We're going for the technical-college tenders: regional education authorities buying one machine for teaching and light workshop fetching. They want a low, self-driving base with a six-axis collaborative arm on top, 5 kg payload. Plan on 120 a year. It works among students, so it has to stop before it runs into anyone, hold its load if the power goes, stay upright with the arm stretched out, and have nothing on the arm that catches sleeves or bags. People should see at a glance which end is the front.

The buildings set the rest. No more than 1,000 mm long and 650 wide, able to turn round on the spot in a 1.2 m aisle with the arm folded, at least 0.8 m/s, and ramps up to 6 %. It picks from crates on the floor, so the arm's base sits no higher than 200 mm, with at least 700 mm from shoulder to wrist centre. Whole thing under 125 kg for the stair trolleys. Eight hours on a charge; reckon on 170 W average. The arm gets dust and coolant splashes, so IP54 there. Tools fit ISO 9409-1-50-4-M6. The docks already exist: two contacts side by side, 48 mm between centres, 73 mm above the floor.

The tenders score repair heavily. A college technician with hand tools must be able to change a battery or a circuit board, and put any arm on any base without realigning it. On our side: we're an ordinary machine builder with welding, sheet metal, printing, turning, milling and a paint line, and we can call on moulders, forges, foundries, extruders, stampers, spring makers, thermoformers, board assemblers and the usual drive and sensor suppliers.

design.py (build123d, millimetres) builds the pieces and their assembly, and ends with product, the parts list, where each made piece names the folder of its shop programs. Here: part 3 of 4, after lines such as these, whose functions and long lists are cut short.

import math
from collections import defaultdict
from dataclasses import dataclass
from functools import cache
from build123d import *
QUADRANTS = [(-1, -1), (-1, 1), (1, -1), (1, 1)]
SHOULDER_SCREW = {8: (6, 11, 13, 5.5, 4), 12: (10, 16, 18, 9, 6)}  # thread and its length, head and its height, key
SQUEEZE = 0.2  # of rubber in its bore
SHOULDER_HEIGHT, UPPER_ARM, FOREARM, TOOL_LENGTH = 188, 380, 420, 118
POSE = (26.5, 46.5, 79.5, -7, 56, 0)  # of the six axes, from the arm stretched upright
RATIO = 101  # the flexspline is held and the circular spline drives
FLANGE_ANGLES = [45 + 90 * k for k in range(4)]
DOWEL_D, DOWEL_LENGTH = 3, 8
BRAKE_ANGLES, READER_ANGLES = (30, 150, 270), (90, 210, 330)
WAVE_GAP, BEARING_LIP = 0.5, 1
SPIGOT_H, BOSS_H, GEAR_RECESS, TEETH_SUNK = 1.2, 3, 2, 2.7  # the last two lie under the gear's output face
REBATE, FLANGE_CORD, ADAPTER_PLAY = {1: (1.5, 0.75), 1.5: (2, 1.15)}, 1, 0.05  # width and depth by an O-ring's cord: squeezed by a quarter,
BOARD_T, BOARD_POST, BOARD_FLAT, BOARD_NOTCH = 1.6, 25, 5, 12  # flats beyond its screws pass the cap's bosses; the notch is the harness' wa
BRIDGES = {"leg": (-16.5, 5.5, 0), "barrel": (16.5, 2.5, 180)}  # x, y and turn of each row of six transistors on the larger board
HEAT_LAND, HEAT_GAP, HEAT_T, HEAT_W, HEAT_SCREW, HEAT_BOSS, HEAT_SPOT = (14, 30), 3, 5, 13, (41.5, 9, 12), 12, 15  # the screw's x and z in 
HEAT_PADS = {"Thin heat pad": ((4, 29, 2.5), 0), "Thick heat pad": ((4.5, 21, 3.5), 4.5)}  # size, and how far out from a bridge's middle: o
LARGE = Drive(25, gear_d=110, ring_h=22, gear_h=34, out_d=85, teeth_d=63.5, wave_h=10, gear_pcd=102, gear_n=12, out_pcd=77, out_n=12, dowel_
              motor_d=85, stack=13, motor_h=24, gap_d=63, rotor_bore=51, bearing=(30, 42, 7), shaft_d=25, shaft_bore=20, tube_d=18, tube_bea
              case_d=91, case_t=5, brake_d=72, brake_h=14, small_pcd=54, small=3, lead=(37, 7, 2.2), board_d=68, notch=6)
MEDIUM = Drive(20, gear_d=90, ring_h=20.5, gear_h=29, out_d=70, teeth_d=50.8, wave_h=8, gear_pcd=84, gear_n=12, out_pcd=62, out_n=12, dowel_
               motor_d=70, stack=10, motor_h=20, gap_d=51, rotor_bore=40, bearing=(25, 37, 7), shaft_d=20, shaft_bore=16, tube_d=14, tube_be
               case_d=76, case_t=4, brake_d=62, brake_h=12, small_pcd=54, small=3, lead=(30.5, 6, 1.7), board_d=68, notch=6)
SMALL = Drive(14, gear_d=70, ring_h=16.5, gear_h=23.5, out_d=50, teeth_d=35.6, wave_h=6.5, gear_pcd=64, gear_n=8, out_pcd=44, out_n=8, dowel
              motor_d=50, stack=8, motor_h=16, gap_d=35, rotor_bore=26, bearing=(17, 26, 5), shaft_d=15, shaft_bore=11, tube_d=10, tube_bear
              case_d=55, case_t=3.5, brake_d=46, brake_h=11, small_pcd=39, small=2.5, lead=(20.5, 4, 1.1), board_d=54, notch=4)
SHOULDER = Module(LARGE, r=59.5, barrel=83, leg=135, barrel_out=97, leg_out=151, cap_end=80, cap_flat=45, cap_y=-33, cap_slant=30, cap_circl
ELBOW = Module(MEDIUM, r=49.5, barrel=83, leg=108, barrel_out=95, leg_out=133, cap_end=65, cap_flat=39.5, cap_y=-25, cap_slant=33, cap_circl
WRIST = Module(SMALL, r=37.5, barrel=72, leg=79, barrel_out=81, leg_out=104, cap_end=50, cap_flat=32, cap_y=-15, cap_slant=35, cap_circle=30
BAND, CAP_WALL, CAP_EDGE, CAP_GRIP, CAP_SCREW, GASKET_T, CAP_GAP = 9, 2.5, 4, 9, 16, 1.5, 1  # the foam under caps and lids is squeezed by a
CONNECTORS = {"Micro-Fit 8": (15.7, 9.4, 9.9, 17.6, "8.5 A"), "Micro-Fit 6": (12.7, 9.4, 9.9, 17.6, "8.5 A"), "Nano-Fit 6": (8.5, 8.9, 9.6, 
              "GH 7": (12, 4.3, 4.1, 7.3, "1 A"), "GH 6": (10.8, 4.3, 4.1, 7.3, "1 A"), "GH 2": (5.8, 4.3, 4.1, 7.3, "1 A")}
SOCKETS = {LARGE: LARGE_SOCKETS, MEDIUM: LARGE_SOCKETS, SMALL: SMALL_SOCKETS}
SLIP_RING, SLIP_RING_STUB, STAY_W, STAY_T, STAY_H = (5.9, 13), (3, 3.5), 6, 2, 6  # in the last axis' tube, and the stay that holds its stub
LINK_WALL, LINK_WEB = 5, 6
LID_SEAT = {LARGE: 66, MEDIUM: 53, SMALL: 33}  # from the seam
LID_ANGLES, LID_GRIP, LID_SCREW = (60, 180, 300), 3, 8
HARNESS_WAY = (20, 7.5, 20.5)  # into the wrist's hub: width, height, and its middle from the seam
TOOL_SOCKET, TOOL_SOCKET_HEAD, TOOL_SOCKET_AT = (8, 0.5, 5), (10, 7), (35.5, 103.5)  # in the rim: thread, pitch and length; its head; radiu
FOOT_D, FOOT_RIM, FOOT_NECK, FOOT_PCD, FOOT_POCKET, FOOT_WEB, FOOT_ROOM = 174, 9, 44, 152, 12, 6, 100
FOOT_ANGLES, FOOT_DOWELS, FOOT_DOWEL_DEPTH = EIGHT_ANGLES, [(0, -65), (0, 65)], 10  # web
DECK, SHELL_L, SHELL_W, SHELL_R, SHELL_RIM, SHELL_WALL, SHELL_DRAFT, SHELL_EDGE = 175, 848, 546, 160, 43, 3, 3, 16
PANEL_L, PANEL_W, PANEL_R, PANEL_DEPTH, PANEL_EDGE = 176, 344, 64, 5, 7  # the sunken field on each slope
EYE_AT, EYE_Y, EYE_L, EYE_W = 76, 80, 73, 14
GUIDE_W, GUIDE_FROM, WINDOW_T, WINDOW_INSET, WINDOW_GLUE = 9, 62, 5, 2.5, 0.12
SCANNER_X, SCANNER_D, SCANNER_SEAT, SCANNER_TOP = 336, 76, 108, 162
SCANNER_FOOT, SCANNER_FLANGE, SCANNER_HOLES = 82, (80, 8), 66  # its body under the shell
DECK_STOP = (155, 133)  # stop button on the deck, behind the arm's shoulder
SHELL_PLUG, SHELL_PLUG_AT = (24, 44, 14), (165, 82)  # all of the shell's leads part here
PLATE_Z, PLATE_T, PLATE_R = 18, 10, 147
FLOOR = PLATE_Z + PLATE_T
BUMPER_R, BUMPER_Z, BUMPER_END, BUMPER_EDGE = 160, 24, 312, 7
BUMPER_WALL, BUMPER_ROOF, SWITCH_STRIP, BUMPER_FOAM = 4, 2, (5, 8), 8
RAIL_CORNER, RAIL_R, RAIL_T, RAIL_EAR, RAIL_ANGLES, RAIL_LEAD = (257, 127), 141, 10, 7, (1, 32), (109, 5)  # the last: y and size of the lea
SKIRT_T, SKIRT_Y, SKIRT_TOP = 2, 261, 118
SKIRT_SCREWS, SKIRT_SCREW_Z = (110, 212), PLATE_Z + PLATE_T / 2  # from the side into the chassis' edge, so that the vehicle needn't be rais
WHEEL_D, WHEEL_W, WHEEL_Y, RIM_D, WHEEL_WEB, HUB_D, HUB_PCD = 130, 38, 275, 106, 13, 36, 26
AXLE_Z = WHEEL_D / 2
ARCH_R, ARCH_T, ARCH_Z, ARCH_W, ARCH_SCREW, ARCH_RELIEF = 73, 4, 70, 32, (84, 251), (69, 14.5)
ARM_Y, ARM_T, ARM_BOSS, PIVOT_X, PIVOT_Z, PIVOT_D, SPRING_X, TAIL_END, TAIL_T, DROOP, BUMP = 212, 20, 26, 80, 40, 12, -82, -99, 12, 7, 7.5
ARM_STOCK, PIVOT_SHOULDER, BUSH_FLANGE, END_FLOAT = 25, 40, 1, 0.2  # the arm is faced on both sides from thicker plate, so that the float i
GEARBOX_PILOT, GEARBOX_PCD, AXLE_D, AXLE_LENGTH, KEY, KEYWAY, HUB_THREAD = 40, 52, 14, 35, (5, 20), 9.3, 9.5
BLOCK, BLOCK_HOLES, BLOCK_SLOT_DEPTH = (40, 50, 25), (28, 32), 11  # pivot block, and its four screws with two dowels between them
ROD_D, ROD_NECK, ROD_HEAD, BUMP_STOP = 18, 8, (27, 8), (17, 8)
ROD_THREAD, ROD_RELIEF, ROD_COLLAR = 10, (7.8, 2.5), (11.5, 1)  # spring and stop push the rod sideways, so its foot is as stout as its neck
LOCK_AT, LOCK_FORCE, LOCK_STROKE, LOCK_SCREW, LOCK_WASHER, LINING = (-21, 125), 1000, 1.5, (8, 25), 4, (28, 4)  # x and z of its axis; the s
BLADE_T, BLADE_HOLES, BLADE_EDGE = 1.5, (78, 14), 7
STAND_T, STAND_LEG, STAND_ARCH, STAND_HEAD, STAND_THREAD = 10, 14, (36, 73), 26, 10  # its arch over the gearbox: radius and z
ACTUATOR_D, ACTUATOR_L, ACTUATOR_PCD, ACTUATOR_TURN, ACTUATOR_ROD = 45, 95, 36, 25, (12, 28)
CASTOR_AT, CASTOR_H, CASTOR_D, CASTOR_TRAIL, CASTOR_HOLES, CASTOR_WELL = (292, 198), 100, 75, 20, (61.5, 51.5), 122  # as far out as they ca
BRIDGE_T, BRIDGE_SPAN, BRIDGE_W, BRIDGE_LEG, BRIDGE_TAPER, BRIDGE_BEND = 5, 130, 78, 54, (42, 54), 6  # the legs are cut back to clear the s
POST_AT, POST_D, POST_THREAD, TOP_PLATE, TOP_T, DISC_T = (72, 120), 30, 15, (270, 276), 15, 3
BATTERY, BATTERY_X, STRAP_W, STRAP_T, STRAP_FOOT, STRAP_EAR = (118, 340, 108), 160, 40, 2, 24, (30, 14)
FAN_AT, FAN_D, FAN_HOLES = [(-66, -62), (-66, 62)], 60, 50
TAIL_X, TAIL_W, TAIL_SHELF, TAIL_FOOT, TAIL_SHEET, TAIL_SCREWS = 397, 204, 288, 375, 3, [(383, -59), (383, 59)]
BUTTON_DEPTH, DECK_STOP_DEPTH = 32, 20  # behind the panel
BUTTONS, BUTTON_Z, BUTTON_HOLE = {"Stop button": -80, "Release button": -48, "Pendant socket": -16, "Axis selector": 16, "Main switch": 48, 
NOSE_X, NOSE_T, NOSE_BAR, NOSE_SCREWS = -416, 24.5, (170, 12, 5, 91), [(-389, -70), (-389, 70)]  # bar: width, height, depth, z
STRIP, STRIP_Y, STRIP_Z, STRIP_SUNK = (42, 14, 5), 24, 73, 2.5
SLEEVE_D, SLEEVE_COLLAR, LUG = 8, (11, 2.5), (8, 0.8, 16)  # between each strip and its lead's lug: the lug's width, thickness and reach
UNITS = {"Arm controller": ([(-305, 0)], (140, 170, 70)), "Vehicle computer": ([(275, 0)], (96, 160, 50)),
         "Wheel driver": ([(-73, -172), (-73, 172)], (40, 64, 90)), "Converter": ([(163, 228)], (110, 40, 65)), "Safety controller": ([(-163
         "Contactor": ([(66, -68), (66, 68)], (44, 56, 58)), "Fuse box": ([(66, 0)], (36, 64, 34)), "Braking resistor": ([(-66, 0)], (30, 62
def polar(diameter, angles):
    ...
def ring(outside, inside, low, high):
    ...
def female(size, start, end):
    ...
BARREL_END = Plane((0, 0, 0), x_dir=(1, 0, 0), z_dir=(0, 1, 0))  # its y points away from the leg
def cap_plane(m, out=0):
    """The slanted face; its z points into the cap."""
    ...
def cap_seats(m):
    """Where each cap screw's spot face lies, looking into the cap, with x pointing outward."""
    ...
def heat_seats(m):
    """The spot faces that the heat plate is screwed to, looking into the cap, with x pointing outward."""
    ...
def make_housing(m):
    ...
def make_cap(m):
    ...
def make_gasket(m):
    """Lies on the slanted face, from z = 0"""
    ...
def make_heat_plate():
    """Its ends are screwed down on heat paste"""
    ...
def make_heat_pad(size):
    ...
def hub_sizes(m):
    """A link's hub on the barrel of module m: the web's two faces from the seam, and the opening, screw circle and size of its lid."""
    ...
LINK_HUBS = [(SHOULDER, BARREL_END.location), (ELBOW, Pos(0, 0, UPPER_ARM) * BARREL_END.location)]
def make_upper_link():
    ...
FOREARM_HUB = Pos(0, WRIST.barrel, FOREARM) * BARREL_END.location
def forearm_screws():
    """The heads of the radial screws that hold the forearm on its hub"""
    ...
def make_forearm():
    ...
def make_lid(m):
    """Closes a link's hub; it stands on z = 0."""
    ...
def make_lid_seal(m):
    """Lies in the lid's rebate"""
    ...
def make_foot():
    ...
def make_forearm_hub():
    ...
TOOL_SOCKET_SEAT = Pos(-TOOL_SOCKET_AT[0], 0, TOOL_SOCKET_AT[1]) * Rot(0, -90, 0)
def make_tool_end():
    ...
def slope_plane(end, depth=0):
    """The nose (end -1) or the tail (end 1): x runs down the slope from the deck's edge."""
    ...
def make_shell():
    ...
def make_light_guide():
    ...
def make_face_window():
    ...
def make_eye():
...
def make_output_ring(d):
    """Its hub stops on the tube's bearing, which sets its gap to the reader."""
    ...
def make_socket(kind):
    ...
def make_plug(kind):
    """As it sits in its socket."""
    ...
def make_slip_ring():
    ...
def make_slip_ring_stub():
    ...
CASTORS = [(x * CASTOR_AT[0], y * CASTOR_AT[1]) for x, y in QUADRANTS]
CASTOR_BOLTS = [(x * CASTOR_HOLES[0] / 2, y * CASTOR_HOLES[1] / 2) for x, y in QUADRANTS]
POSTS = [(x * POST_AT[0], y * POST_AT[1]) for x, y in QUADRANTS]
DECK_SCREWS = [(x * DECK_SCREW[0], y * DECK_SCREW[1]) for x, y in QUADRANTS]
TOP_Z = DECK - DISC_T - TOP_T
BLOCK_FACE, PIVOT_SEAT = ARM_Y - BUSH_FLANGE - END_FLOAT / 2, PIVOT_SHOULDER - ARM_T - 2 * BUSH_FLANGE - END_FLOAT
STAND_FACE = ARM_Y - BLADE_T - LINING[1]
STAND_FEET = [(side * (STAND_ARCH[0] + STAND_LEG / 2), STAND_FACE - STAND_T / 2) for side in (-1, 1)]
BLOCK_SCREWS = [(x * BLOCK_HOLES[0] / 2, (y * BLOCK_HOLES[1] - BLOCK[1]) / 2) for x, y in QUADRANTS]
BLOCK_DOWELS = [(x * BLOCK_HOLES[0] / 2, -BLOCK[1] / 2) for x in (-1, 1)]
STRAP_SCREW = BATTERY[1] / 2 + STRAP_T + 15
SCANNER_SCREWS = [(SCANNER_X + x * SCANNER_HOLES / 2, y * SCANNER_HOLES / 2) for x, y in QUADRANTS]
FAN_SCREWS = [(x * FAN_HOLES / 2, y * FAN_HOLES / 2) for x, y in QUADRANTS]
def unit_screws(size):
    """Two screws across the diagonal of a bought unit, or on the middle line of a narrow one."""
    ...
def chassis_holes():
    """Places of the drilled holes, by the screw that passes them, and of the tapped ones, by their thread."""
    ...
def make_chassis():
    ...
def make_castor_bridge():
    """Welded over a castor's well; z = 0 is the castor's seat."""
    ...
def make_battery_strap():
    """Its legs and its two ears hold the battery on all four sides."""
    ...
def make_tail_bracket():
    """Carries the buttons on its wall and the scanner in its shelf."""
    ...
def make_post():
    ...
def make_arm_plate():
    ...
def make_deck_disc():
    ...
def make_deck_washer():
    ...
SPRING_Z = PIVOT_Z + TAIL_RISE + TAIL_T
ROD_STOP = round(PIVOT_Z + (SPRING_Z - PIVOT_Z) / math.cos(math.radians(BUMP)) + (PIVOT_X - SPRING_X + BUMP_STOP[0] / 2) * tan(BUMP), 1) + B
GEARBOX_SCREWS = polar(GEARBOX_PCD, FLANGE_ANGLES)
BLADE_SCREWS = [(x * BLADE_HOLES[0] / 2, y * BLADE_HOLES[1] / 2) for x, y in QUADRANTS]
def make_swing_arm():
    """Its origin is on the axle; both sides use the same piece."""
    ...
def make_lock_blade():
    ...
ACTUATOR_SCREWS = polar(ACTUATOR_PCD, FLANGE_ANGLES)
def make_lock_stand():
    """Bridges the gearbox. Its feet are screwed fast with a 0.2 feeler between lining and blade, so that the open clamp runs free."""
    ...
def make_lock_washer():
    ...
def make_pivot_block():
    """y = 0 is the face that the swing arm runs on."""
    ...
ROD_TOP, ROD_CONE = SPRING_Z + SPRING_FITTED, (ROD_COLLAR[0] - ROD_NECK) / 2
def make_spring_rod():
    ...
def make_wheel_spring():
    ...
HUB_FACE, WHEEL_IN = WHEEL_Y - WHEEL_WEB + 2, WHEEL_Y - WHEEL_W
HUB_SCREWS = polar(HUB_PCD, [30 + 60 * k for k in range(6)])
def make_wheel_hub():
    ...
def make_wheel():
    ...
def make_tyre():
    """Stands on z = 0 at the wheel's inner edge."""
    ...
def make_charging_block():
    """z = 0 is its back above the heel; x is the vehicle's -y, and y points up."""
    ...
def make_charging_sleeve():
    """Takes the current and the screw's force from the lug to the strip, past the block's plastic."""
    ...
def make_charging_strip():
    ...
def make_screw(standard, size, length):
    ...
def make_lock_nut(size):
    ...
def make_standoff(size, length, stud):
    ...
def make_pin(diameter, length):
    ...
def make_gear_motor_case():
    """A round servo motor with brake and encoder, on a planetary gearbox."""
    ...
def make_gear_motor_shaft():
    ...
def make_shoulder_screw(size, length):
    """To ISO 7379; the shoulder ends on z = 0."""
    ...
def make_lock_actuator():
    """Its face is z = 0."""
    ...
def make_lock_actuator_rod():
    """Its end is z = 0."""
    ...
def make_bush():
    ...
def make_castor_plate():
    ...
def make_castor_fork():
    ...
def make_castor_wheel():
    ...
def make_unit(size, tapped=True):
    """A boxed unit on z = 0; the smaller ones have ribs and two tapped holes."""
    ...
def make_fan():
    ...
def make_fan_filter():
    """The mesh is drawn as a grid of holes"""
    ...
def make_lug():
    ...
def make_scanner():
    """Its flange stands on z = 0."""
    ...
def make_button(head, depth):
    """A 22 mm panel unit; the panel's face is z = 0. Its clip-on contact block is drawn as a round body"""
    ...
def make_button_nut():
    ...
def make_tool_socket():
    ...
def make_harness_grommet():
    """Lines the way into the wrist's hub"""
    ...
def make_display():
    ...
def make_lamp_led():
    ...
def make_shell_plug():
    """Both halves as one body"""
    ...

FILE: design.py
STRIP_START = BUMPER_END + 10


def make_switch_strip():
    """Lies on the rail's face."""
    with BuildPart() as part:
        extrude(behind_rail(RAIL_T + SWITCH_STRIP[0], STRIP_START) - behind_rail(RAIL_T), SWITCH_STRIP[1] / 2, both=True)
    return part.part


def bumper_foam_outline():
    return round_the_end(BUMPER_R - BUMPER_WALL, STRIP_START) - behind_rail(RAIL_T + SWITCH_STRIP[0])


def make_bumper_foam():
    """Passes a push on to the switch strip, and gives while the vehicle stops from its docking speed"""
    with BuildPart() as part:
        extrude(bumper_foam_outline(), BUMPER_FOAM)
    return part.part


# ---------------------------------------------------------------- where the links stand
ON_SHOULDER = Pos(0, 0, DECK + SHOULDER_HEIGHT) * Rot(0, 0, POSE[0])
ON_UPPER_ARM = ON_SHOULDER * Rot(0, POSE[1], 0)
ON_ELBOW = ON_UPPER_ARM * Pos(0, 0, UPPER_ARM) * Rot(0, POSE[2], 0)
ON_FOREARM = ON_ELBOW * Rot(0, 0, POSE[3])
ON_WRIST = ON_FOREARM * Pos(0, 0, FOREARM) * Rot(0, POSE[4], 0)
ON_TOOL = ON_WRIST * Rot(0, 0, POSE[5])
ON_LINK = ON_UPPER_ARM * Pos(0, SHOULDER.barrel, 0)
ON_DECK = Pos(0, 0, DECK)
SHOULDER_DOWN = ON_SHOULDER * Rot(0, 180, 0)  # this housing's leg points at the floor
ON_FACE = slope_plane(-1, PANEL_DEPTH).location


# ---------------------------------------------------------------- the list of pieces, and how they go together
PIECES, SHAPES, PLACES, BODIES = {}, {}, defaultdict(list), defaultdict(list, {"chassis": []})
JOINS, JOINTS, COUPLES, DRIVES, STOPS, SPRINGS, CABLES, ORDER, WHEELS = ([] for _ in range(9))
AL, CAST_AL, STEEL = "aluminium 6061-T6", "aluminium A356", "mild steel S235"
WHITE, GREY, FRAME_GREY = "#e9e9e9 paint", "#55575a paint", "#3a3c40 paint"
FLIP = Rot(180, 0, 0)


def made(name, shape, material, finish, **more):
    PIECES[name], SHAPES[name] = {"folder": name.lower().replace(" ", "_"), "material": material, "finish": finish, **more}, shape


def bought(name, shape, sold_as, material, finish, grams, **more):
    PIECES[name], SHAPES[name] = {"bought": sold_as, "material": material, "finish": finish, "grams": grams, **more}, shape


def put(name, place, body="chassis"):
    PLACES[name].append(place)
    BODIES[body].append(f"{name}-{len(PLACES[name])}")
    return BODIES[body][-1]


def screws(standard, size, length, frame, points, body="chassis"):
    """A set of screws whose heads bear on the frame's z = 0."""
    name = {"ISO4762": "Cap", "ISO7380": "Button", "ISO10642": "Countersunk", "TAPPING": "Tapping"}[standard] + f" screw {'' if standard == 'TAPPING' else 'M'}{size}x{length}"
    if name not in PIECES:
        PIECES[name], SHAPES[name] = {"bought": f"{standard} {name.split()[-1]}"}, make_screw(standard, size, length)
    return [put(name, frame * (p if isinstance(p, Location) else Pos(p)), body) for p in points]


def lock_nuts(size, frame, points):
    name = f"Lock nut M{size}"
    if name not in PIECES:
        PIECES[name], SHAPES[name] = {"bought": f"ISO10511 M{size}"}, make_lock_nut(size)
    return [put(name, frame * Pos(p)) for p in points]


def copies(name):
    return [place * SHAPES[name] for place in PLACES[name]]


def point(frame, *at):
    return [round(v, 4) for v in (frame * Pos(*at)).position]


def way(frame, *along):
    return [round(v, 7) for v in (frame * Pos(*(along or (0, 0, 1)))).position - frame.position]


def step(what, frame=Pos(), sign=1, travel=60):
    """Something is put in from the frame's +z, or with sign -1 from its -z."""
    return {"put": [what] if isinstance(what, str) else list(what), "from": way(frame, 0, 0, sign), "travel": travel}


def group(name, first, *steps):
    ORDER.append({"group": name, "steps": [{"put": [first] if isinstance(first, str) else list(first)}, *steps]})
    return "@" + name


def hinge(name, on, moves, frame, **more):
    JOINTS.append({"name": name, "type": "hinge", "on": on, "moves": moves, "at": point(frame, 0, 0, 0), "axis": way(frame), **more})


def under(frame, points):
    """The same places, seen from below."""
    return frame * FLIP, [(p[0], -p[1]) for p in points]


# name, torque of gear (continuous, peak) and of motor and brake; grams of the gear's three parts, stator, rotor and brake
RATINGS = {LARGE: ("Shoulder", 87, 204, 1.4, 2.4, (560, 630, 120), 332, 120, 370),
           MEDIUM: ("Elbow", 52, 107, 0.75, 1.2, (370, 380, 60), 192, 72, 240),
           SMALL: ("Wrist", 14, 36, 0.25, 0.4, (220, 160, 30), 85, 32, 110)}
J1_BRAKE = 0.3  # N m, by weaker springs in the same body: at the output it slips at 30, before the tyres do

def list_module(m):
    d = m.drive
    name, rated, peak, motor, brake, gear_grams, stator_grams, rotor_grams, brake_grams = RATINGS[d]
    made(f"{name} housing", make_housing(m), CAST_AL, WHITE)
    made(f"{name} cap", make_cap(m), "ABS", WHITE if m is WRIST else GREY)
    made(f"{name} gasket", make_gasket(m), "foam", "grey rubber")  # closed-cell EPDM
    made(f"{name} lid seal", make_lid_seal(m), "foam", "grey rubber")
    made(f"{name} lid", make_lid(m), "ABS", GREY)
    made(f"{name} motor case", make_motor_case(d), AL, "aluminium")
    made(f"{name} adapter plate", make_adapter_plate(d), AL, "aluminium")
    made(f"{name} motor shaft", make_motor_shaft(d), "alloy steel 42CrMo4", "bright steel")
    made(f"{name} output flange", make_output_flange(d), "alloy steel 42CrMo4", "bright steel")
    made(f"{name} cable tube", make_cable_tube(d), "stainless steel 304", "stainless steel")
    gear = f"strain wave reducer, high-torque hat unit {d.size} with crossed roller bearing, 101 to 1, {rated} N m, {peak} peak"
    bought(f"{name} flexspline", make_gear_flexspline(d), gear, "alloy steel", "grey steel", gear_grams[0])
    bought(f"{name} circular spline", make_gear_output(d), gear, "bearing steel", "bright steel", gear_grams[1],
           threads=[female(d.screw, (x, y, d.gear_h), (x, y, d.gear_h - 10)) for x, y in polar(d.out_pcd, d.out_angles + FLANGE_ANGLES)])
    bought(f"{name} wave generator", make_wave_generator(d), gear, "alloy steel", "bright steel", gear_grams[2])
    sold = f"frameless torque motor {d.motor_d} x {d.stack}, bore {d.rotor_bore}, 48 V, {motor} N m"
    bought(f"{name} stator", make_stator(d), sold, "laminated silicon steel, copper", "copper", stator_grams)
    bought(f"{name} rotor", make_rotor(d), sold, "steel ring with neodymium magnets", "nickel", rotor_grams)
    sold = "sealed ball bearing {} x {} x {}".format(*d.bearing)
    bought(f"{name} bearing inner ring", make_bearing_ring(d.bearing, False), sold, "bearing steel", "bright steel", round(d.bearing[0] ** 2 / 90))
    bought(f"{name} bearing outer ring", make_bearing_ring(d.bearing, True), sold, "bearing steel", "bright steel", round(d.bearing[0] ** 2 / 50))
    bore, outside, width = d.tube_bearing
    sold, grams = f"shielded ball bearing {bore} x {outside} x {width}", round((outside**2 - bore**2) * width / 500, 1)
    bought(f"{name} tube bearing inner ring", make_bearing_ring(d.tube_bearing, False), sold, "bearing steel", "bright steel", grams)
    bought(f"{name} tube bearing outer ring", make_bearing_ring(d.tube_bearing, True), sold, "bearing steel", "bright steel", grams)
    bought(f"{name} wave washer", ring(d.bearing[1] - 0.4, d.bearing[1] - 4, 0, WAVE_GAP), f"wave washer for a {d.bearing[1]} bearing seat, free height 1.5", "spring steel", "blackened steel", round(d.bearing[1] / 50, 1))
    bought(f"{name} lip seal", ring(d.seal[0] + SQUEEZE, d.shaft_d, d.seal_floor - d.seal[1], d.seal_floor), f"shaft seal {d.shaft_d} x {d.seal[0]} x {d.seal[1]}, NBR", "rubber NBR", "black rubber", 2)
    for what, room, cord in (("adapter", d.adapter_d, d.adapter_cord), ("flange", d.recess_d, FLANGE_CORD)):
        bore = o_ring_bore(room, cord)
        bought(f"{name} {what} O-ring", make_o_ring(bore, cord), f"O-ring {bore:g} x {cord}, NBR 70", "rubber NBR", "black rubber", round(bore * cord**2 / 320, 1))
    bought(f"{name} lead sleeve", ring(d.lead[1] + SQUEEZE, 2.2 * d.lead[2], d.back, d.floor), f"silicone cable grommet for a {d.lead[1]} mm hole", "silicone", "black rubber", 0.2)
    for kind, torque in [("brake", brake)] + [("slipping brake", J1_BRAKE)] * (m is SHOULDER):
        sold = f"spring-applied brake, flat, {torque} N m, 48 V 3.6 W, bore {d.shaft_d}"
        bought(f"{name} {kind} magnet", make_brake_magnet(d), sold, "steel", "blackened steel", brake_grams,
               threads=[female(d.small, (x, y, d.brake_end), (x, y, d.brake_end + 6)) for x, y in polar(d.small_pcd, READER_ANGLES)])
        bought(f"{name} {kind} disc", make_brake_disc(d), sold, "steel with friction lining", "grey steel", brake_grams // 10)
    sold = f"magnetic encoder, two rings and reader, bores {d.shaft_d} and {d.tube_bearing[0]}, absolute 17 bit with a non-volatile turn counter, 5 V"
    bought(f"{name} encoder reader", make_encoder_reader(d), sold, "FR4", "green", 12)
    bought(f"{name} motor ring", make_motor_ring(d), sold, "steel", "blackened steel", d.shaft_d)
    bought(f"{name} output ring", make_output_ring(d), sold, "steel", "blackened steel", d.tube_d)


def standoffs(d, length, stud, frame, body):
    name = f"Standoff M{d.small}x{length}"
    if name not in PIECES:
        bought(name, make_standoff(d.small, length, stud), f"male-female hexagon standoff M{d.small} x {length} + {stud}, brass", "brass", "brass", round(length * d.small / 15, 1),
               threads=[female(d.small, (0, 0, length), (0, 0, length - 7)), {**female(d.small, (0, 0, 0), (0, 0, -stud)), "male": True}])
    frame, points = under(frame, polar(d.small_pcd, READER_ANGLES))
    return [put(name, frame * Pos(p), body) for p in points]


def slip_ring(fixed, turning, tube):
    """The tool's lead is too short to twist: it passes a slip ring, whose case turns with the last axis' tube."""
    d, sold, places = SMALL, "capsule slip ring 5.9 x 13, 6 ways, 48 V 1 A", polar(SMALL.small_pcd, READER_ANGLES)
    bought("Slip ring", make_slip_ring(), sold, "stainless steel", "stainless steel", 2)
    bought("Slip ring stub", make_slip_ring_stub(), sold, "PBT", "black plastic", 0.2)
    made("Slip ring stay", make_slip_ring_stay(), "ABS", "black plastic")
    seat = fixed * Pos(0, 0, d.reader_end - STAY_H)
    case, stub, stay = put("Slip ring", turning * Pos(0, 0, d.rear), "tool"), put("Slip ring stub", fixed * Pos(0, 0, d.rear), "wrist"), put("Slip ring stay", seat, "wrist")
    JOINS.extend([[case, tube, "glue"], [stub, stay, "glue"]])
    holders = screws("ISO4762", d.small, 10, *under(seat * Pos(0, 0, STAY_H), places[:1]), "wrist") + screws("ISO4762", d.small, 10 + STAY_H, *under(seat, places[1:]), "wrist")
    return [step(what, fixed, -1, 20) for what in ([case, stub], stay, holders)]


def drive(joint, d, fixed, turning, case_body, out_body, in_barrel):
    """Builds one drive as a cartridge. fixed: its frame on the housing; turning: the same place, clocked with the link that it turns."""
    name, rotor_body, brake = RATINGS[d][0], f"{joint} rotor", "slipping brake" if joint == "J1" else "brake"
    on_case, on_rotor, on_out = (lambda what, z=0, frame=frame, body=body: put(f"{name} {what}", frame * Pos(0, 0, z), body) for frame, body in ((fixed, case_body), (fixed, rotor_body), (turning, out_body)))
    seats = (-d.adapter_t, d.floor - d.bearing[2])
    shaft, rotor, wave, disc, motor_ring = map(on_rotor, ("motor shaft", "rotor", "wave generator", f"{brake} disc", "motor ring"))
    case, stator, adapter, hat, magnet, reader = map(on_case, ("motor case", "stator", "adapter plate", "flexspline", f"{brake} magnet", "encoder reader"))
    spline, flange, tube, seal, out_ring = map(on_out, ("circular spline", "output flange", "cable tube", "lip seal", "output ring"))
    inner, outer = [on_rotor("bearing inner ring", z) for z in seats], [on_case("bearing outer ring", z) for z in seats]
    steady = [on_out("tube bearing inner ring", d.shaft_end), on_rotor("tube bearing outer ring", d.shaft_end)]
    washer, sleeve = on_case("wave washer", d.back + BEARING_LIP), put(f"{name} lead sleeve", fixed * Pos(d.lead[0], 0), case_body)
    rear_ring, front_ring = on_case("adapter O-ring", -REBATE[d.adapter_cord][1] / 2), on_out("flange O-ring", d.gear_h - GEAR_RECESS + REBATE[FLANGE_CORD][1] / 2)
    dowel = put("Dowel 3x8", turning * Pos(*polar(d.out_pcd, [d.dowel_angle])[0], d.face - DOWEL_LENGTH / 2), out_body)
    # glue: a retaining compound. Wave generator and brake hub carry their torque by the press fit alone.
    JOINS.extend([[stator, case, "glue"], [rotor, shaft, "glue"], [tube, flange, "press"], [out_ring, tube, "glue"], [motor_ring, shaft, "glue"], [sleeve, case, "press"], [seal, flange, "press"], [dowel, flange, "press"], [outer[0], adapter, "press"],
                  [steady[0], tube, "press"], *[[part, shaft, "press"] for part in (*inner, wave, disc)]])
    spindle = group(rotor_body, shaft, step(rotor, fixed, -1), step([inner[0], outer[0]], fixed), step([inner[1], outer[1]], fixed, -1))
    output = group(f"{joint} output", flange, step(seal, fixed, -1, 20), step(tube, fixed, -1, 30), step(dowel, fixed, 1, 15))
    brake_screws = screws("ISO4762", d.small, round(d.brake_h + 2 * d.small), *under(fixed * Pos(0, 0, d.brake_end), polar(d.small_pcd, BRAKE_ANGLES)), case_body)
    flange_screws = screws("ISO4762", d.screw, 8 if d is SMALL else 10, turning * Pos(0, 0, d.face - d.screw - 0.4), polar(d.out_pcd, FLANGE_ANGLES), out_body)
    at_reader = fixed * Pos(0, 0, d.reader_end)
    if in_barrel:
        last = [step(standoffs(d, BOARD_POST, 10, at_reader, case_body), fixed, -1, 20)]
    elif out_body == "tool":
        last = slip_ring(fixed, turning, tube)
    else:
        last = [step(screws("ISO4762", d.small, 10, *under(at_reader, polar(d.small_pcd, READER_ANGLES)), case_body), fixed, -1, 20)]
    cartridge = group(f"{joint} drive", case, step([washer, sleeve], fixed), step(stator, fixed), step(spindle, fixed, 1, 80), step(adapter, fixed), step(rear_ring, fixed), step([hat, spline, wave], fixed),
                      step([magnet, disc], fixed, -1), step(brake_screws, fixed, -1, 30), step(front_ring, fixed), step(output, fixed, 1, 110), step(flange_screws, fixed, 1, 20),
                      step(steady, fixed, -1, 20), step([reader, motor_ring, out_ring], fixed, -1, 20), *last)
    gear_screws = screws("ISO4762", d.screw, d.gear_screw, fixed * Pos(0, 0, d.ring_h), polar(d.gear_pcd, d.gear_angles), case_body)
    hinge(rotor_body, case_body, rotor_body, fixed)
    return [step(cartridge, fixed, 1, 140), step(gear_screws, fixed)], [stator, rotor], [wave, hat if AXES[joint][1] == case_body else spline]


def heat_plate(m, frame, barrel, face, body):
    """It goes in before the board, whose screws then squeeze the pads."""
    made("Heat plate", make_heat_plate(), AL, "aluminium")
    seat = face * Pos(0, 0, BOARD_T + HEAT_GAP)
    plate, padding = put("Heat plate", seat, body), []
    for name, (size, out) in HEAT_PADS.items():
        bought(name, make_heat_pad(size), "thermal gap pad {} x {} x {}, very soft, insulating, self-adhesive, 5 W/mK".format(*size), "silicone", "blue rubber", 1)
        pads = [put(name, seat * Pos(x + math.copysign(out, x), y), body) for x, y, _ in BRIDGES.values()]
        JOINS.extend([pad, plate, "glue"] for pad in pads)
        padding.append(step(pads, barrel, -1, 20))
    return [step(group("padded heat plate", plate, *padding), barrel, -1, 70),
            step(screws("ISO4762", 4, HEAT_SCREW[2], frame, [p.offset(HEAT_T).location for p in heat_seats(m)], body), barrel, -1, 70)]


def module(m, frame, body, barrel_joint, barrel_link, barrel_body, leg_joint, leg_link, leg_body):
    """A housing with its two drives, and the steps that wire and close it. The links' frames have their z on the drive's axis, and their origin where the axes cross."""
    d, name = m.drive, RATINGS[m.drive][0]
    along, down = Pos(0, 0, m.barrel_out - d.face), Pos(0, 0, m.leg_out - d.face)
    barrel, leg = frame * BARREL_END.location * along, frame * down * Rot(0, 0, 180)  # their leads come out on opposite sides
    steps = []
    for joint, fixed, turning, other, in_barrel in ((leg_joint, leg, leg_link * down, leg_body, False), (barrel_joint, barrel, barrel_link * along, barrel_body, True)):
        more, motor, gear = drive(joint, d, fixed, turning, body, other, in_barrel)
        on, moves, at, span, rated, peak, speed = AXES[joint]
        now = POSE[list(AXES).index(joint)]
        hinge(joint, on, moves, at, range=[-span - now, span - now])
        COUPLES.append({"follows": f"{joint} rotor", "drive": joint, "ratio": RATIO * round(Vector(way(at)).dot(Vector(way(fixed)))) * (1 if on == body else -1), "between": gear, "unit": True})
        DRIVES.append({"joint": joint, "by": motor, "rated": rated, "peak": peak, "speed": speed, "brake": True})
        steps += more
    face = barrel * Pos(0, 0, d.reader_end - BOARD_POST - BOARD_T)
    if heat_seats(m):
        steps += heat_plate(m, frame, barrel, face, body)
    board = put("Wrist drive board" if d is SMALL else "Drive board", face, body)
    sockets, plugs = ([put(f"{kind} {half}", face * Pos(x, y) * Rot(0, 0, turn) * Rot(0, 180, 0), body) for kind, x, y, turn in SOCKETS[d].values()] for half in ("socket", "plug"))
    JOINS.extend([[socket, board, "solder"] for socket in sockets] + [[plug, socket, "snap"] for plug, socket in zip(plugs, sockets)])
    shell, seal = put(f"{name} housing", frame, body), put(f"{name} gasket", frame * cap_plane(m).location, body)
    JOINS.append([seal, shell, "glue"])
    closing = [step(group(f"{name} board", board, step(sockets, barrel, -1, 20)), barrel, -1, 70), step(screws("ISO4762", d.small, 6, *under(face, polar(d.small_pcd, READER_ANGLES)), body), barrel, -1, 50),
               step(plugs, barrel, -1, 50), step(put(f"{name} cap", frame, body), barrel, -1, 80),
               step(screws("ISO4762", d.small, CAP_SCREW, frame, [p.offset(CAP_GRIP).location for p in cap_seats(m)], body), barrel, -1, 90)]
    wire_module(m, frame, body)
    return group(f"{name} module", shell, *steps, step(seal, barrel, -1, 70)), closing


def link_screws(d, frame, body):
    return step(screws("ISO4762", d.screw, 20, frame, polar(d.out_pcd, d.out_angles), body), frame, 1, 70)


def hub_steps(m, hub, body):
    """The screws of a link's hub, and then its lid."""
    d, (_, back, _, circle, _) = m.drive, hub_sizes(m)
    seat = hub * Pos(0, 0, LID_SEAT[d])
    lid, seal = (put(f"{RATINGS[d][0]} {what}", seat, body) for what in ("lid", "lid seal"))
    JOINS.append([seal, lid, "glue"])
    return link_screws(d, hub * Pos(0, 0, back), body), [step(group(f"{RATINGS[d][0]} sealed lid", lid, step(seal, hub, -1, 20)), hub, 1, 20),
                                                          step(screws("ISO4762", d.small, LID_SCREW, seat * Pos(0, 0, LID_GRIP), polar(circle, LID_ANGLES), body), hub, 1, 25)]


# on, moves, axis, range to each side, rated and peak torque, speed. The ranges are the arm's own: the controller keeps it off the vehicle,
# and stretches it level with the full payload only briefly, since J2 then holds 100 N m: over its rated torque, and under half its peak.
# On the vehicle the tool is held to 1 m/s and 3 m/s2. That asks 25 N m of the stretched arm's J1 or J2, and the tyres hold 62 in yaw at a friction of 0.4. J1's brake slips at 30.
# With the suspension locked the vehicle rights itself with 275 N m to the side and 305 lengthwise, against 100 of the stretched arm's weight and 242 of a stop on J2's brake.
AXES = {"J1": ("chassis", "shoulder", ON_SHOULDER, 360, 85, 200, 135),
        "J2": ("shoulder", "upper arm", ON_SHOULDER * BARREL_END.location, 135, 85, 200, 135),
        "J3": ("upper arm", "elbow", ON_ELBOW * BARREL_END.location, 150, 45, 100, 135),
        "J4": ("elbow", "forearm", ON_ELBOW, 360, 45, 100, 135),
        "J5": ("forearm", "wrist", ON_WRIST * BARREL_END.location, 150, 14, 35, 180),
        "J6": ("wrist", "tool", ON_WRIST, 360, 14, 35, 180)}


def build_arm():
    for m in (SHOULDER, ELBOW, WRIST):
        list_module(m)
    made("Drive board", make_drive_board(LARGE), "FR4", "green")
    made("Wrist drive board", make_drive_board(SMALL), "FR4", "green")
    for kind, (*_, mated, amps) in CONNECTORS.items():
        bought(f"{kind} socket", make_socket(kind), f"upright board socket {kind} way, keyed, {amps} a contact", "LCP", "black plastic", round(mated**2 / 200, 1))
        bought(f"{kind} plug", make_plug(kind), f"latching plug {kind} way with crimp contacts, {amps} a contact", "PA6", "white plastic", round(mated**2 / 200, 1))
    made("Foot", make_foot(), AL, "#d4d4d4 paint")
    made("Upper link", make_upper_link(), CAST_AL, WHITE)
    made("Forearm hub", make_forearm_hub(), AL, WHITE)
    made("Forearm", make_forearm(), CAST_AL, WHITE)
    made("Tool end", make_tool_end(), AL, "#38393b anodised aluminium")
    PIECES["Dowel 3x8"], SHAPES["Dowel 3x8"] = {"bought": "ISO2338 3x8"}, make_pin(DOWEL_D, DOWEL_LENGTH)
    bought("Tool socket", make_tool_socket(), "circular socket M8, 6 pins, 30 V 1.5 A", "brass", "nickel", 5,
           threads=[{"male": True, "d": TOOL_SOCKET[0], "pitch": TOOL_SOCKET[1], "from": [0, 0, 0], "to": [0, 0, -TOOL_SOCKET[2]]}])
    low, high, end = ON_LINK * LINK_HUBS[0][1], ON_LINK * LINK_HUBS[1][1], ON_FOREARM * FOREARM_HUB
    to_ground = ON_DECK * Pos(0, 0, SHOULDER_HEIGHT) * Rot(0, 180, 0)
    shoulder, close_shoulder = module(SHOULDER, SHOULDER_DOWN, "shoulder", "J2", low * Pos(0, 0, -SHOULDER.barrel), "upper arm", "J1", to_ground, "chassis")
    elbow, close_elbow = module(ELBOW, ON_ELBOW, "elbow", "J3", high * Pos(0, 0, -ELBOW.barrel), "upper arm", "J4", ON_FOREARM, "forearm")
    wrist, close_wrist = module(WRIST, ON_WRIST, "wrist", "J5", end * Pos(0, 0, -WRIST.barrel), "forearm", "J6", ON_TOOL, "tool")
    (fix_low, lid_low), (fix_high, lid_high), (fix_end, lid_end) = hub_steps(SHOULDER, low, "upper arm"), hub_steps(ELBOW, high, "upper arm"), hub_steps(WRIST, end, "forearm")
    bought("Harness grommet", make_harness_grommet(), "oval silicone grommet 20 x 7.5", "silicone", "black rubber", 0.6)
    forearm, grommet = put("Forearm", ON_FOREARM, "forearm"), put("Harness grommet", end * Pos(0, hub_sizes(WRIST)[2] / 2 - 3, HARNESS_WAY[2]) * Rot(-90, 0, 0), "forearm")
    JOINS.append([grommet, forearm, "glue"])
    lined = group("lined forearm", forearm, {"put": [grommet], "path": [way(end, 0, -26, 0), way(end, 0, 0, 40)]})
    radial = screws("ISO10642", 4, 12, ON_FOREARM, forearm_screws(), "forearm")
    return group("arm", shoulder, step(put("Foot", ON_DECK), sign=-1), link_screws(LARGE, to_ground * Pos(0, 0, SHOULDER.leg_out + FOOT_WEB), "chassis"),
                 step(put("Upper link", ON_LINK, "upper arm"), low), fix_low, step(elbow, high, -1), fix_high,
                 step(put("Forearm hub", ON_FOREARM, "forearm"), ON_FOREARM), link_screws(MEDIUM, ON_FOREARM * Pos(0, 0, ELBOW.leg_out + LINK_WEB), "forearm"),
                 step(lined, ON_FOREARM), *[step(s, ON_FOREARM * at, 1, 20) for s, at in zip(radial, forearm_screws())],
                 step(wrist, end, -1), fix_end, step(put("Tool end", ON_TOOL, "tool"), ON_TOOL), link_screws(SMALL, ON_TOOL * Pos(0, 0, WRIST.leg_out + LINK_WEB), "tool"),
                 step(put("Tool socket", ON_TOOL * TOOL_SOCKET_SEAT, "tool"), ON_TOOL * TOOL_SOCKET_SEAT, 1, 20), *close_shoulder, *close_elbow, *close_wrist, *lid_low, *lid_high, *lid_end)


BELOW = Pos(0, 0, PLATE_Z)
ON_FLOOR = Pos(0, 0, FLOOR)
UNIT_NAMES = {"Arm controller": ("six-axis robot controller, 48 V, arm output 8 A, 15 A peak, short-circuit proof, with STO inputs and a standby output of 3 A", 2600), "Vehicle computer": ("navigation computer with radio, aerials and inertial unit, 24 V 25 W", 1200),
              "Wheel driver": ("servo driver 48 V, 10 A, 20 A peak, with 24 V logic supply, brake output and release input, encoder output and STO", 500), "Converter": ("DC converter 48 V to 24 V, 8 A", 550),
              "Safety controller": ("two-channel safety controller 24 V, 15 ms, with speed monitor for two encoders and two monitored relays in series for 48 V, fused at 1 A", 450),
              "Contactor": ("DC contactor 48 V 80 A with precharge, coil 24 V", 400),
              "Fuse box": ("fuse box 48 V: main fuse 40 A, back-up fuse 20 A for the control breaker, charging fuse 15 A with blocking diode, minus bar", 180), "Braking resistor": ("braking resistor 10 ohm 100 W", 120)}
BUTTON_NAMES = {"Stop button": ("tall mushroom", "latching emergency stop switch with red mushroom, two break contacts 24 V", "red plastic"),
                "Deck stop button": ("mushroom", "latching emergency stop switch with red mushroom and short body, two break contacts 24 V", "red plastic"),
                "Release button": ("guarded", "latching push switch in a guard ring, two make contacts and one break contact 24 V", "blue plastic"),
                "Pendant socket": ("capped", "circular socket M16, 12 pins, with screw cap, in a panel housing", "nickel"),
                "Axis selector": ("key", "key switch with off and six positions, two poles 24 V", "nickel"), "Main switch": ("turn", "selector switch, two make contacts 48 V 6 A", "black plastic"),
                "Control breaker": ("push", "push-to-reset circuit breaker 65 V DC 7.5 A", "black plastic")}


def button(name, at, panel, depth):
    head, sold, finish = BUTTON_NAMES[name]
    bought(name, make_button(head, depth), sold + ", for a 22 mm hole", "PA6", finish, 18 + depth, threads=[{"male": True, "d": 22, "pitch": 1, "from": [0, 0, 0], "to": [0, 0, -14]}])
    return [step(put(name, at), at), step(put("Button nut", at * Pos(0, 0, -panel)), at, -1)]


def suspension_lock(side, name, blade):
    """Drawn shut: the actuator pulls the screw, and with it the outer lining, toward the stand."""
    body, back = f"{name} lock", STAND_FACE - STAND_T
    axis = Pos(LOCK_AT[0], 0, LOCK_AT[1]) * Rot(-90 * side, 0, 0) * Rot(0, 0, -side * ACTUATOR_TURN)
    at = lambda y: axis * Pos(0, 0, y)
    end = ARM_Y + LINING[1] + LOCK_WASHER - LOCK_SCREW[1]
    stand, case, rod = put("Lock stand", upright(side, back, STAND_T)), put("Lock actuator", at(back)), put("Lock actuator rod", at(end), body)
    inner, outer = put("Lock lining", at(STAND_FACE)), put("Lock lining", at(ARM_Y), body)
    washer, screw = put("Lock washer", at(ARM_Y + LINING[1]), body), put("Lock screw", at(end), body)
    JOINS.extend([[inner, stand, "glue"], [outer, washer, "glue"], [washer, screw, "glue"]])
    JOINTS.append({"name": body, "type": "slide", "on": "chassis", "moves": body, "at": point(at(back), 0, 0, 0), "axis": way(axis), "range": [0, LOCK_STROKE]})
    STOPS.extend([{"joint": body, "at": 0, "between": [outer, blade]}, {"joint": body, "at": LOCK_STROKE, "between": [rod, stand]}])
    DRIVES.append({"joint": body, "by": [case, rod], "rated": LOCK_FORCE, "peak": LOCK_FORCE, "speed": 3, "brake": True})
    unit = group(f"{name} lock stand", stand, step([case, rod], axis, -1), step(screws("ISO7380", 4, 16, at(STAND_FACE), ACTUATOR_SCREWS), axis), step(inner, axis))
    return [step(unit, travel=130), step(screws("ISO7380", 5, PLATE_T + STAND_THREAD, *under(BELOW, [(x, side * y) for x, y in STAND_FEET])), sign=-1),
            step(group(f"{name} lock screw", screw, step(washer, axis, -1), step(outer, axis, -1)), axis)]


def upright(side, inner, thickness):
    """A flat piece that stands the same way round on both sides of the vehicle, so far from its middle."""
    return Pos(0, side * (inner + thickness / 2) + thickness / 2) * Rot(90, 0, 0)


def wheel_unit(side, name):
    """One sprung drive wheel; side 1 is +y."""
    axle = Pos(0, 0, AXLE_Z) * Rot(-90 * side, 0, 0)
    arm_body, wheel_body = f"{name} swing arm", f"{name} wheel"
    arm = put("Swing arm", Pos(0, 0, AXLE_Z) * upright(side, ARM_Y, ARM_T), arm_body)
    blade = put("Lock blade", Pos(0, 0, AXLE_Z) * upright(side, ARM_Y - BLADE_T, BLADE_T), arm_body)
    pivot = Pos(PIVOT_X, 0, PIVOT_Z) * Rot(-90 * side, 0, 0)
    seats = (pivot * Pos(0, 0, ARM_Y + ARM_T), pivot * Pos(0, 0, ARM_Y) * FLIP)
    bushes = [put("Pivot bush", seat, arm_body) for seat in seats]
    case, shaft = put("Gear motor", axle, arm_body), put("Gear motor shaft", axle, wheel_body)
    unit = group(f"{name} drive", arm, *[step(b, seat, 1, 20) for b, seat in zip(bushes, seats)], step(blade, axle, -1),
                 step(screws("ISO7380", 4, 10, *under(axle * Pos(0, 0, ARM_Y - BLADE_T), BLADE_SCREWS), arm_body), axle, -1), step([case, shaft], axle, -1),
                 step(screws("ISO4762", 5, 30, axle * Pos(0, 0, ARM_Y + ARM_T), GEARBOX_SCREWS, arm_body), axle))
    rim, tyre = put("Wheel", axle, wheel_body), put("Tyre", axle * Pos(0, 0, WHEEL_IN), wheel_body)
    wheel = group(f"{name} tyred wheel", rim, step(tyre, axle))
    at, foot = Pos(SPRING_X, side * (ARM_Y + ARM_T / 2)), Pos(PIVOT_X, side * BLOCK_FACE, FLOOR) * Rot(0, 0, 90 - 90 * side)
    block, rod, spring = put("Pivot block", foot), put("Spring rod", at), put("Wheel spring", at * Pos(0, 0, SPRING_Z))
    dowels, buffer = [put("Dowel 6x20", foot * Pos(x, y, -PLATE_T)) for x, y in BLOCK_DOWELS], put("Bump stop", at * Pos(0, 0, ROD_STOP))
    JOINS.extend([[tyre, rim, "glue"], [buffer, rod, "press"], *[[b, arm, "press"] for b in bushes], *[[dowel, "Chassis-1", "press"] for dowel in dowels]])
    hinge(arm_body, "chassis", arm_body, Pos(PIVOT_X, side * ARM_Y, PIVOT_Z) * Rot(90, 0, 0), range=[-BUMP, DROOP], after={f"{name} lock": LOCK_STROKE})
    hinge(wheel_body, arm_body, wheel_body, Pos(0, side * (WHEEL_Y - WHEEL_W / 2), AXLE_Z) * Rot(90, 0, 0))
    STOPS.extend([{"joint": arm_body, "at": DROOP, "between": [arm, "Chassis-1"]}, {"joint": arm_body, "at": -BUMP, "between": [arm, buffer]}])
    SPRINGS.append({"copy": spring, "from": ["chassis", point(at, 0, 0, ROD_TOP)], "to": [arm_body, point(at, 0, 0, SPRING_Z)]})
    DRIVES.append({"joint": wheel_body, "by": [case, shaft], "rated": 11, "peak": 30, "speed": 900, "brake": True})
    WHEELS.append([wheel_body, tyre])
    return [step(dowels), step(block), step(screws("ISO4762", 6, 35, foot * Pos(0, 0, BLOCK[2]), BLOCK_SCREWS)), step(unit, travel=120),
            step(put("Pivot screw", pivot * Pos(0, 0, BLOCK_FACE - PIVOT_SEAT)), axle), *suspension_lock(side, name, blade),
            step(spring, travel=100), step(group(f"{name} spring rod", rod, step(buffer, sign=-1, travel=90)), travel=140), step(put("Wheel hub", axle, wheel_body), axle), step(wheel, axle),
            step(screws("ISO4762", 4, 16, axle * Pos(0, 0, WHEEL_Y - 4.4), HUB_SCREWS, wheel_body) + screws("ISO4762", 5, 35, axle * Pos(0, 0, WHEEL_Y - 5.4), [(0, 0)], wheel_body), axle)]


def castor(number, at):
    fork_body, wheel_body = f"castor {number} fork", f"castor {number} wheel"
    axle = at * Pos(CASTOR_TRAIL, 0, CASTOR_D / 2 - CASTOR_H) * Rot(90, 0, 0)
    parts = [put("Castor plate", at), put("Castor fork", at, fork_body), put("Castor wheel", axle, wheel_body)]
    hinge(fork_body, "chassis", fork_body, at)
    hinge(wheel_body, fork_body, wheel_body, axle)
    WHEELS.append([wheel_body, parts[2]])
    return [step(parts, sign=-1, travel=100), step(screws("ISO7380", 8, 20, *under(at * Pos(0, 0, -2.5), CASTOR_BOLTS)), sign=-1, travel=100),
            step(lock_nuts(8, at * Pos(0, 0, BRIDGE_T), CASTOR_BOLTS), travel=30)]

def build_chassis():
    made("Chassis", make_chassis(), STEEL, FRAME_GREY, threads=[female(size, (x, y, FLOOR), (x, y, PLATE_Z)) for size in (ROD_THREAD, 6) for x, y in chassis_holes()[1][size]])
    made("Castor bridge", make_castor_bridge(), STEEL, FRAME_GREY)
    made("Swing arm", make_swing_arm(), AL, "aluminium")
    made("Pivot block", make_pivot_block(), STEEL, "zinc steel")
    made("Spring rod", make_spring_rod(), "steel C45", "zinc steel", threads=[{**female(ROD_THREAD, (0, 0, FLOOR - ROD_RELIEF[1]), (0, 0, PLATE_Z)), "male": True}])
    made("Wheel spring", make_wheel_spring(), "spring steel", "blackened steel")
    made("Wheel hub", make_wheel_hub(), "alloy steel 42CrMo4", "blackened steel")
    made("Wheel", make_wheel(), AL, "#d8d8d8 anodised aluminium")
    made("Tyre", make_tyre(), "rubber NR", "#4a4a4c rubber")
    made("Battery strap", make_battery_strap(), "steel DC01", "zinc steel")
    made("Tail bracket", make_tail_bracket(), "steel DC01", WHITE)
    made("Post", make_post(), STEEL, "zinc steel")
    made("Arm plate", make_arm_plate(), STEEL, "zinc steel")
    made("Charging block", make_charging_block(), "PETG", WHITE)
    made("Charging strip", make_charging_strip(), "brass C260", "brass")
    made("Charging sleeve", make_charging_sleeve(), "brass C360", "brass")
    PIECES["Dowel 6x20"], SHAPES["Dowel 6x20"] = {"bought": "ISO2338 6x20"}, make_pin(6, 20)
    bought("Charging lug", make_lug(), "ring terminal M4 for 2.5 mm2", "copper", "tin", 1)
    sold = "servo gear motor 48 V 200 W with encoder and spring brake, planetary gearbox 20 to 1"
    bought("Gear motor", make_gear_motor_case(), sold, "steel", "black paint", 2900, threads=[female(5, (x, y, ARM_Y), (x, y, ARM_Y - 12)) for x, y in GEARBOX_SCREWS])
    bought("Gear motor shaft", make_gear_motor_shaft(), sold, "steel", "bright steel", 100, threads=[female(5, (0, 0, ARM_Y + AXLE_LENGTH), (0, 0, ARM_Y + AXLE_LENGTH - 15))])
    for name, size, length, grams in (("Pivot screw", PIVOT_D, PIVOT_SHOULDER, 61), ("Lock screw", *LOCK_SCREW, 17)):
        thread, tip, *_ = SHOULDER_SCREW[size]
        bought(name, make_shoulder_screw(size, length), f"shoulder screw ISO 7379, {size} x {length}, M{thread}", "alloy steel", "blackened steel", grams, threads=[{**female(thread, (0, 0, 0), (0, 0, -tip)), "male": True}])
    bought("Bump stop", ring(BUMP_STOP[0], ROD_THREAD - SQUEEZE, -BUMP_STOP[1], 0), "hollow rubber buffer 17 x 8, bore 10, 80 Shore A", "rubber NBR", "black rubber", 2)
    made("Lock blade", make_lock_blade(), "stainless steel 304", "stainless steel")
    made("Lock stand", make_lock_stand(), STEEL, "zinc steel")
    made("Lock washer", make_lock_washer(), STEEL, "zinc steel")
    bought("Lock lining", ring(LINING[0], LOCK_SCREW[0] + 0.4, 0, LINING[1]), "friction washer of brake lining, 28 x 8.4 x 4", "bakelite", "brown plastic", 4)
    sold = f"linear actuator 24 V 12 W with self-locking lead screw, {LOCK_FORCE} N, stroke 5, sprung force cut-off, signal contacts for shut and open"
    bought("Lock actuator", make_lock_actuator(), sold, "steel", "black paint", 520, threads=[female(4, (x, y, 0), (x, y, -9)) for x, y in ACTUATOR_SCREWS])
    bought("Lock actuator rod", make_lock_actuator_rod(), sold, "steel", "bright steel", 22, threads=[female(6, (0, 0, 0), (0, 0, -14))])
    bought("Pivot bush", make_bush(), "flanged bush 12 x 14 x 9, PTFE on bronze", "bronze", "bronze", 4)
    sold = "swivel castor, top plate 77 x 67, wheel 75 x 25 polyurethane, 75 kg"
    bought("Castor plate", make_castor_plate(), sold, "zinc steel", "zinc steel", 153)
    bought("Castor fork", make_castor_fork(), sold, "zinc steel", "zinc steel", 194)
    bought("Castor wheel", make_castor_wheel(), sold, "rubber", "grey", 87)
    bought("Battery", make_unit(BATTERY, False), "battery 48 V 15 Ah, lithium iron phosphate, with protection board, thermistor and remote switch", "steel", "#27406b paint", 9000)
    bought("Fan", make_fan(), "fan 60 x 15 with finger guard, 24 V 2 W", "PBT", "black plastic", 45)
    bought("Fan filter", make_fan_filter(), "dust filter for a 60 fan, mesh in a frame of magnet strip", "ferrite magnet", "black plastic", 8)
    bought("Scanner", make_scanner(), "safety laser scanner to IEC 61496-3, PL d, protective field 3 m, switched field sets, two OSSD outputs, 70 ms, 24 V 4 W", "PC", "black plastic", 670,
           threads=[female(4, (x - SCANNER_X, y, 0), (x - SCANNER_X, y, SCANNER_FLANGE[1])) for x, y in SCANNER_SCREWS])
    bought("Button nut", make_button_nut(), "panel nut M22 x 1", "brass", "nickel", 8, threads=[{"male": False, "d": 22, "pitch": 1, "from": [0, 0, 0], "to": [0, 0, -5]}])
    plate = put("Chassis", Pos())
    bridges = [put("Castor bridge", Pos(x, y, CASTOR_H) * Rot(0, 0, 0 if y > 0 else 180)) for x, y in CASTORS]
    JOINS.extend([b, plate, "weld"] for b in bridges)  # MIG fillets along the inside and round the ends of both legs
    steps = [{"put": [group("frame", plate, step(bridges))]}]
    for number, (x, y) in enumerate(CASTORS, 1):
        steps += castor(number, Pos(x, y, CASTOR_H) * Rot(0, 0, 180))
    steps += wheel_unit(1, "right") + wheel_unit(-1, "left")
    for name, (places, size) in UNITS.items():
        bought(name, make_unit(size), UNIT_NAMES[name][0], "aluminium", "grey paint", UNIT_NAMES[name][1], threads=[female(4, (x, y, 0), (x, y, 9)) for x, y in unit_screws(size)])
        steps += [step([put(name, ON_FLOOR * Pos(p)) for p in places], travel=130),
                  step(screws("ISO7380", 4, 16, *under(BELOW, [(x + u, y + v) for x, y in places for u, v in unit_screws(size)])), sign=-1)]
    steps += [step([put("Fan", ON_FLOOR * Pos(p)) for p in FAN_AT], travel=130), step(screws("ISO4762", 4, 20, ON_FLOOR * Pos(0, 0, 15), [(x + u, y + v) for x, y in FAN_AT for u, v in FAN_SCREWS]), travel=130)]
    filters = [put("Fan filter", BELOW * Pos(p)) for p in FAN_AT]  # the fans draw through them, and the air leaves by the wells
    JOINS.extend([mesh, plate, "magnet"] for mesh in filters)
    steps.append(step(filters, sign=-1))
    for x in (-BATTERY_X, BATTERY_X):  # each strap holds its battery down, and its ears keep it from sliding
        battery, strap = put("Battery", ON_FLOOR * Pos(x, 0)), put("Battery strap", ON_FLOOR * Pos(x, 0))
        steps += [step(battery, travel=130), step(strap, travel=130), step(screws("ISO4762", 5, 10, ON_FLOOR * Pos(0, 0, STRAP_T), [(x, -STRAP_SCREW), (x, STRAP_SCREW)]), travel=130)]
    tail = [step(put("Scanner", Pos(SCANNER_X, 0, SCANNER_SEAT))), step(screws("ISO7380", 4, 10, *under(Pos(0, 0, SCANNER_SEAT - TAIL_SHEET), SCANNER_SCREWS)), sign=-1, travel=30)]
    for name, y in BUTTONS.items():
        tail += button(name, Pos(TAIL_X, y, BUTTON_Z) * Rot(0, 90, 0), TAIL_SHEET, BUTTON_DEPTH)
    steps += [step(group("tail", put("Tail bracket", Pos()), *tail), travel=130), step(screws("ISO7380", 4, 20, *under(BELOW, TAIL_SCREWS)), sign=-1)]
    steps += [{"put": [nut], "path": [[0, 0, 12], [0, math.copysign(TAIL_W / 2 + 10, y) - y, 0], [0, 0, 130]]} for nut, (_, y) in zip(lock_nuts(4, ON_FLOOR * Pos(0, 0, TAIL_SHEET), TAIL_SCREWS), TAIL_SCREWS)]
    nose = Plane((NOSE_X + NOSE_T, 0, 0), x_dir=(0, -1, 0), z_dir=(-1, 0, 0)).location
    spots = [(-STRIP_Y, STRIP_Z), (STRIP_Y, STRIP_Z)]
    collars = nose * Pos(0, 0, -SLEEVE_COLLAR[1])
    block = group("nose", put("Charging block", nose), step([put("Charging strip", nose * Pos(*p, NOSE_T - STRIP_SUNK)) for p in spots], nose),
                  step([put("Charging sleeve", nose * Pos(p)) for p in spots], nose, -1), step([put("Charging lug", collars * Pos(p)) for p in spots], nose, -1),
                  step(screws("ISO4762", 4, 30, *under(collars * Pos(0, 0, -LUG[1]), spots)), nose, -1))
    steps += [step(block, travel=130), step(screws("TAPPING", 4.2, 25, *under(BELOW, NOSE_SCREWS)), sign=-1)]
    top, dowels = put("Arm plate", Pos(0, 0, TOP_Z)), [put("Dowel 6x20", Pos(x, y, DECK - 12)) for x, y in FOOT_DOWELS]
    JOINS.extend([dowel, top, "press"] for dowel in dowels)
    return steps + [step([put("Post", ON_FLOOR * Pos(p)) for p in POSTS], travel=130), step(screws("ISO7380", 8, 25, *under(BELOW, POSTS)), sign=-1),
                    step(top), step(screws("ISO10642", 8, 30, Pos(0, 0, TOP_Z + TOP_T - 0.2), POSTS)), step(dowels), step(put("Deck disc", Pos(0, 0, DECK - DISC_T)))]


def build_covers():
    made("Shell", make_shell(), "ABS", "#e9e9e9 plastic")
    made("Deck disc", make_deck_disc(), "aluminium 5052-H32", GREY)
    made("Deck washer", make_deck_washer(), AL, "#e0e0e0 anodised aluminium")
    made("Face window", make_face_window(), "acrylic", "#1e1e1e plastic")
    made("Light guide", make_light_guide(), "acrylic", "#3aa52c plastic")
    made("Eye", make_eye(), "acrylic", "#e4e4e4 plastic")
    made("Right lamp", make_right_lamp(), "PETG", "#f2f2f2 plastic")
    made("Left lamp", make_left_lamp(), "PETG", "#f2f2f2 plastic")
    made("Bumper", make_bumper(), "rubber EPDM", "black rubber")
    made("Bumper rail", make_bumper_rail(), STEEL, "blackened steel")
    made("Bumper foam", make_bumper_foam(), "foam", "grey rubber")
    made("Right skirt", make_right_skirt(), "aluminium 5052-H32", "#75777a paint")
    made("Left skirt", make_left_skirt(), "aluminium 5052-H32", "#75777a paint")
    made("Wheel arch", make_wheel_arch(), "PETG", WHITE)
    bought("Display", make_display(), "LED matrix display 260 x 48, 24 V 6 W", "FR4", "black plastic", 160)
    bought("Lamp LED", make_lamp_led(), "indicator LED 5 mm, 24 V 0.5 W, with leads", "PC", "clear", 1)
    bought("Switch strip", make_switch_strip(), "safety switch strip 8 x 5, self-adhesive, 24 V, 600 long", "PVC", "yellow plastic", 35)
    bought("Rail grommet", ring(RAIL_LEAD[1] + SQUEEZE, 3, 0, RAIL_T), f"silicone cable grommet for a {RAIL_LEAD[1]} mm hole", "silicone", "black rubber", 0.2)
    bought("Shell plug", make_shell_plug(), "keyed, latching connector, 20 ways, 24 V 3 A, on an adhesive base", "PA6", "black plastic", 15)
    steps = []
    for turn in (Pos(), Rot(0, 0, 180)):
        arch = turn * Pos(0, ARCH_W - WHEEL_Y, 0) * Rot(90, 0, 0)
        steps += [step(put("Wheel arch", arch), arch), step(screws("ISO4762", 4, 12, turn * Pos(0, 0, FLOOR + 6), [(x * ARCH_SCREW[0], -ARCH_SCREW[1]) for x in (-1, 1)]), travel=130)]
    for turn in (Pos(), Rot(0, 0, 180)):
        for name, side in (("Right skirt", 1), ("Left skirt", -1)):
            outward = turn * Rot(-90 * side, 0, 0)
            steps += [step(put(name, turn), outward),
                      step(screws("ISO7380", 5, 10, outward * Pos(0, 0, SKIRT_Y), [(x, -side * SKIRT_SCREW_Z) for x in SKIRT_SCREWS]), outward)]
        middle = turn * Pos(0, 0, FLOOR + RAIL_T / 2)
        rail, bumper, grommet = put("Bumper rail", turn), put("Bumper", turn), put("Rail grommet", turn * RAIL_HOLE)
        strip, foam = put("Switch strip", middle), put("Bumper foam", middle * Pos(0, 0, -BUMPER_FOAM / 2))
        JOINS.extend([[bumper, rail, "overmould"], [grommet, rail, "press"], [strip, rail, "glue"], [foam, strip, "glue"]])
        whole = group(f"bumper {bumper[-1]}", rail, step(bumper), step(grommet, turn * RAIL_HOLE, -1, 20), step(strip, sign=-1), step(foam, sign=-1))
        steps += [step(whole, turn * Rot(0, 90, 0), travel=150), step(screws("ISO4762", 5, 20, turn * Pos(0, 0, FLOOR + RAIL_T), RAIL_SCREWS), travel=130)]
    bonded = ON_FACE * Pos(0, 0, WINDOW_GLUE)
    shell, face = put("Shell", Pos()), [put("Face window", bonded), put("Light guide", bonded), *[put("Eye", bonded * Pos(EYE_AT, y)) for y in (-EYE_Y, EYE_Y)]]
    display, plug = put("Display", ON_FACE * Pos(EYE_AT, 0, -SHELL_WALL)), put("Shell plug", ON_DECK * Pos(*SHELL_PLUG_AT, -SHELL_WALL))
    JOINS.extend([[part, shell, "glue"] for part in (*face[:2], display, plug)] + [[eye, face[0], "glue"] for eye in face[2:]])
    fitting = [step(part, ON_FACE, 1, 20) for part in face] + [step([display, plug], sign=-1, travel=130), *button("Deck stop button", ON_DECK * Pos(DECK_STOP), SHELL_WALL, DECK_STOP_DEPTH)]
    for x, y in QUADRANTS:
        seat = lamp_seat(x, y).location
        lamp, led = put("Right lamp" if x == y else "Left lamp", Rot(0, 0, 90 - 90 * x) * LAMP_BASE.location), put("Lamp LED", seat)
        JOINS.extend([[lamp, shell, "glue"], [led, lamp, "glue"]])
        fitting += [step(lamp, seat, 1, 20), step(led, seat, -1, 20)]
    return steps + [step(group("body", shell, *fitting), travel=150), step([put("Deck washer", ON_DECK * Pos(p)) for p in DECK_SCREWS]), step(screws("ISO7380", 4, 16, ON_DECK * Pos(0, 0, 2), DECK_SCREWS))]


# ---------------------------------------------------------------- cables
PHASES, TOOL_CORES, TOOL_CORE = ("brown", "black", "blue"), ("red", "black", "white", "grey", "yellow", "green"), 0.7
# Loose cores twist where a sheathed cable can't. Size and cores: 48 V and 0 V (each twice 0.75 mm2 as far as the elbow), standby, and the twisted CAN pair
HARNESS, WRIST_HARNESS = (1.8, ("red", "red", "black", "black", "orange", "green")), (1.5, ("red", "black", "orange", "green", "white"))  # white: the brake rail
BRAKE_LEAD, ENCODER_LEAD = (1.5, 20), (2, 45)  # size, and the angle at which it leaves its drive
LARGE_EDGE = {"barrel brake": 20, "barrel encoder": 45, "leg brake": 160, "leg encoder": 135}  # where these leads pass the board's edge
EDGE_ANGLES = {LARGE: LARGE_EDGE, MEDIUM: LARGE_EDGE, SMALL: {"barrel brake": 38, "barrel encoder": 24, "leg brake": 120, "leg encoder": 155}}
LEADS = ((-1.1, "red"), (1.1, "black"))  # a pair, side by side
LANE, SIGNAL_LANE, SHELL_LANE = 145, 151, 165  # cables cross the vehicle between batteries and arm plate; the shell's own are stuck under its deck


def bundle_sizes(size, count):
    """How far the cores of a bundle lie from its middle, and the radius that bends none of them tighter than three diameters."""
    spread = size / 2 / math.sin(math.pi / count) if count > 1 else 0
    return spread, spread + 3.15 * size
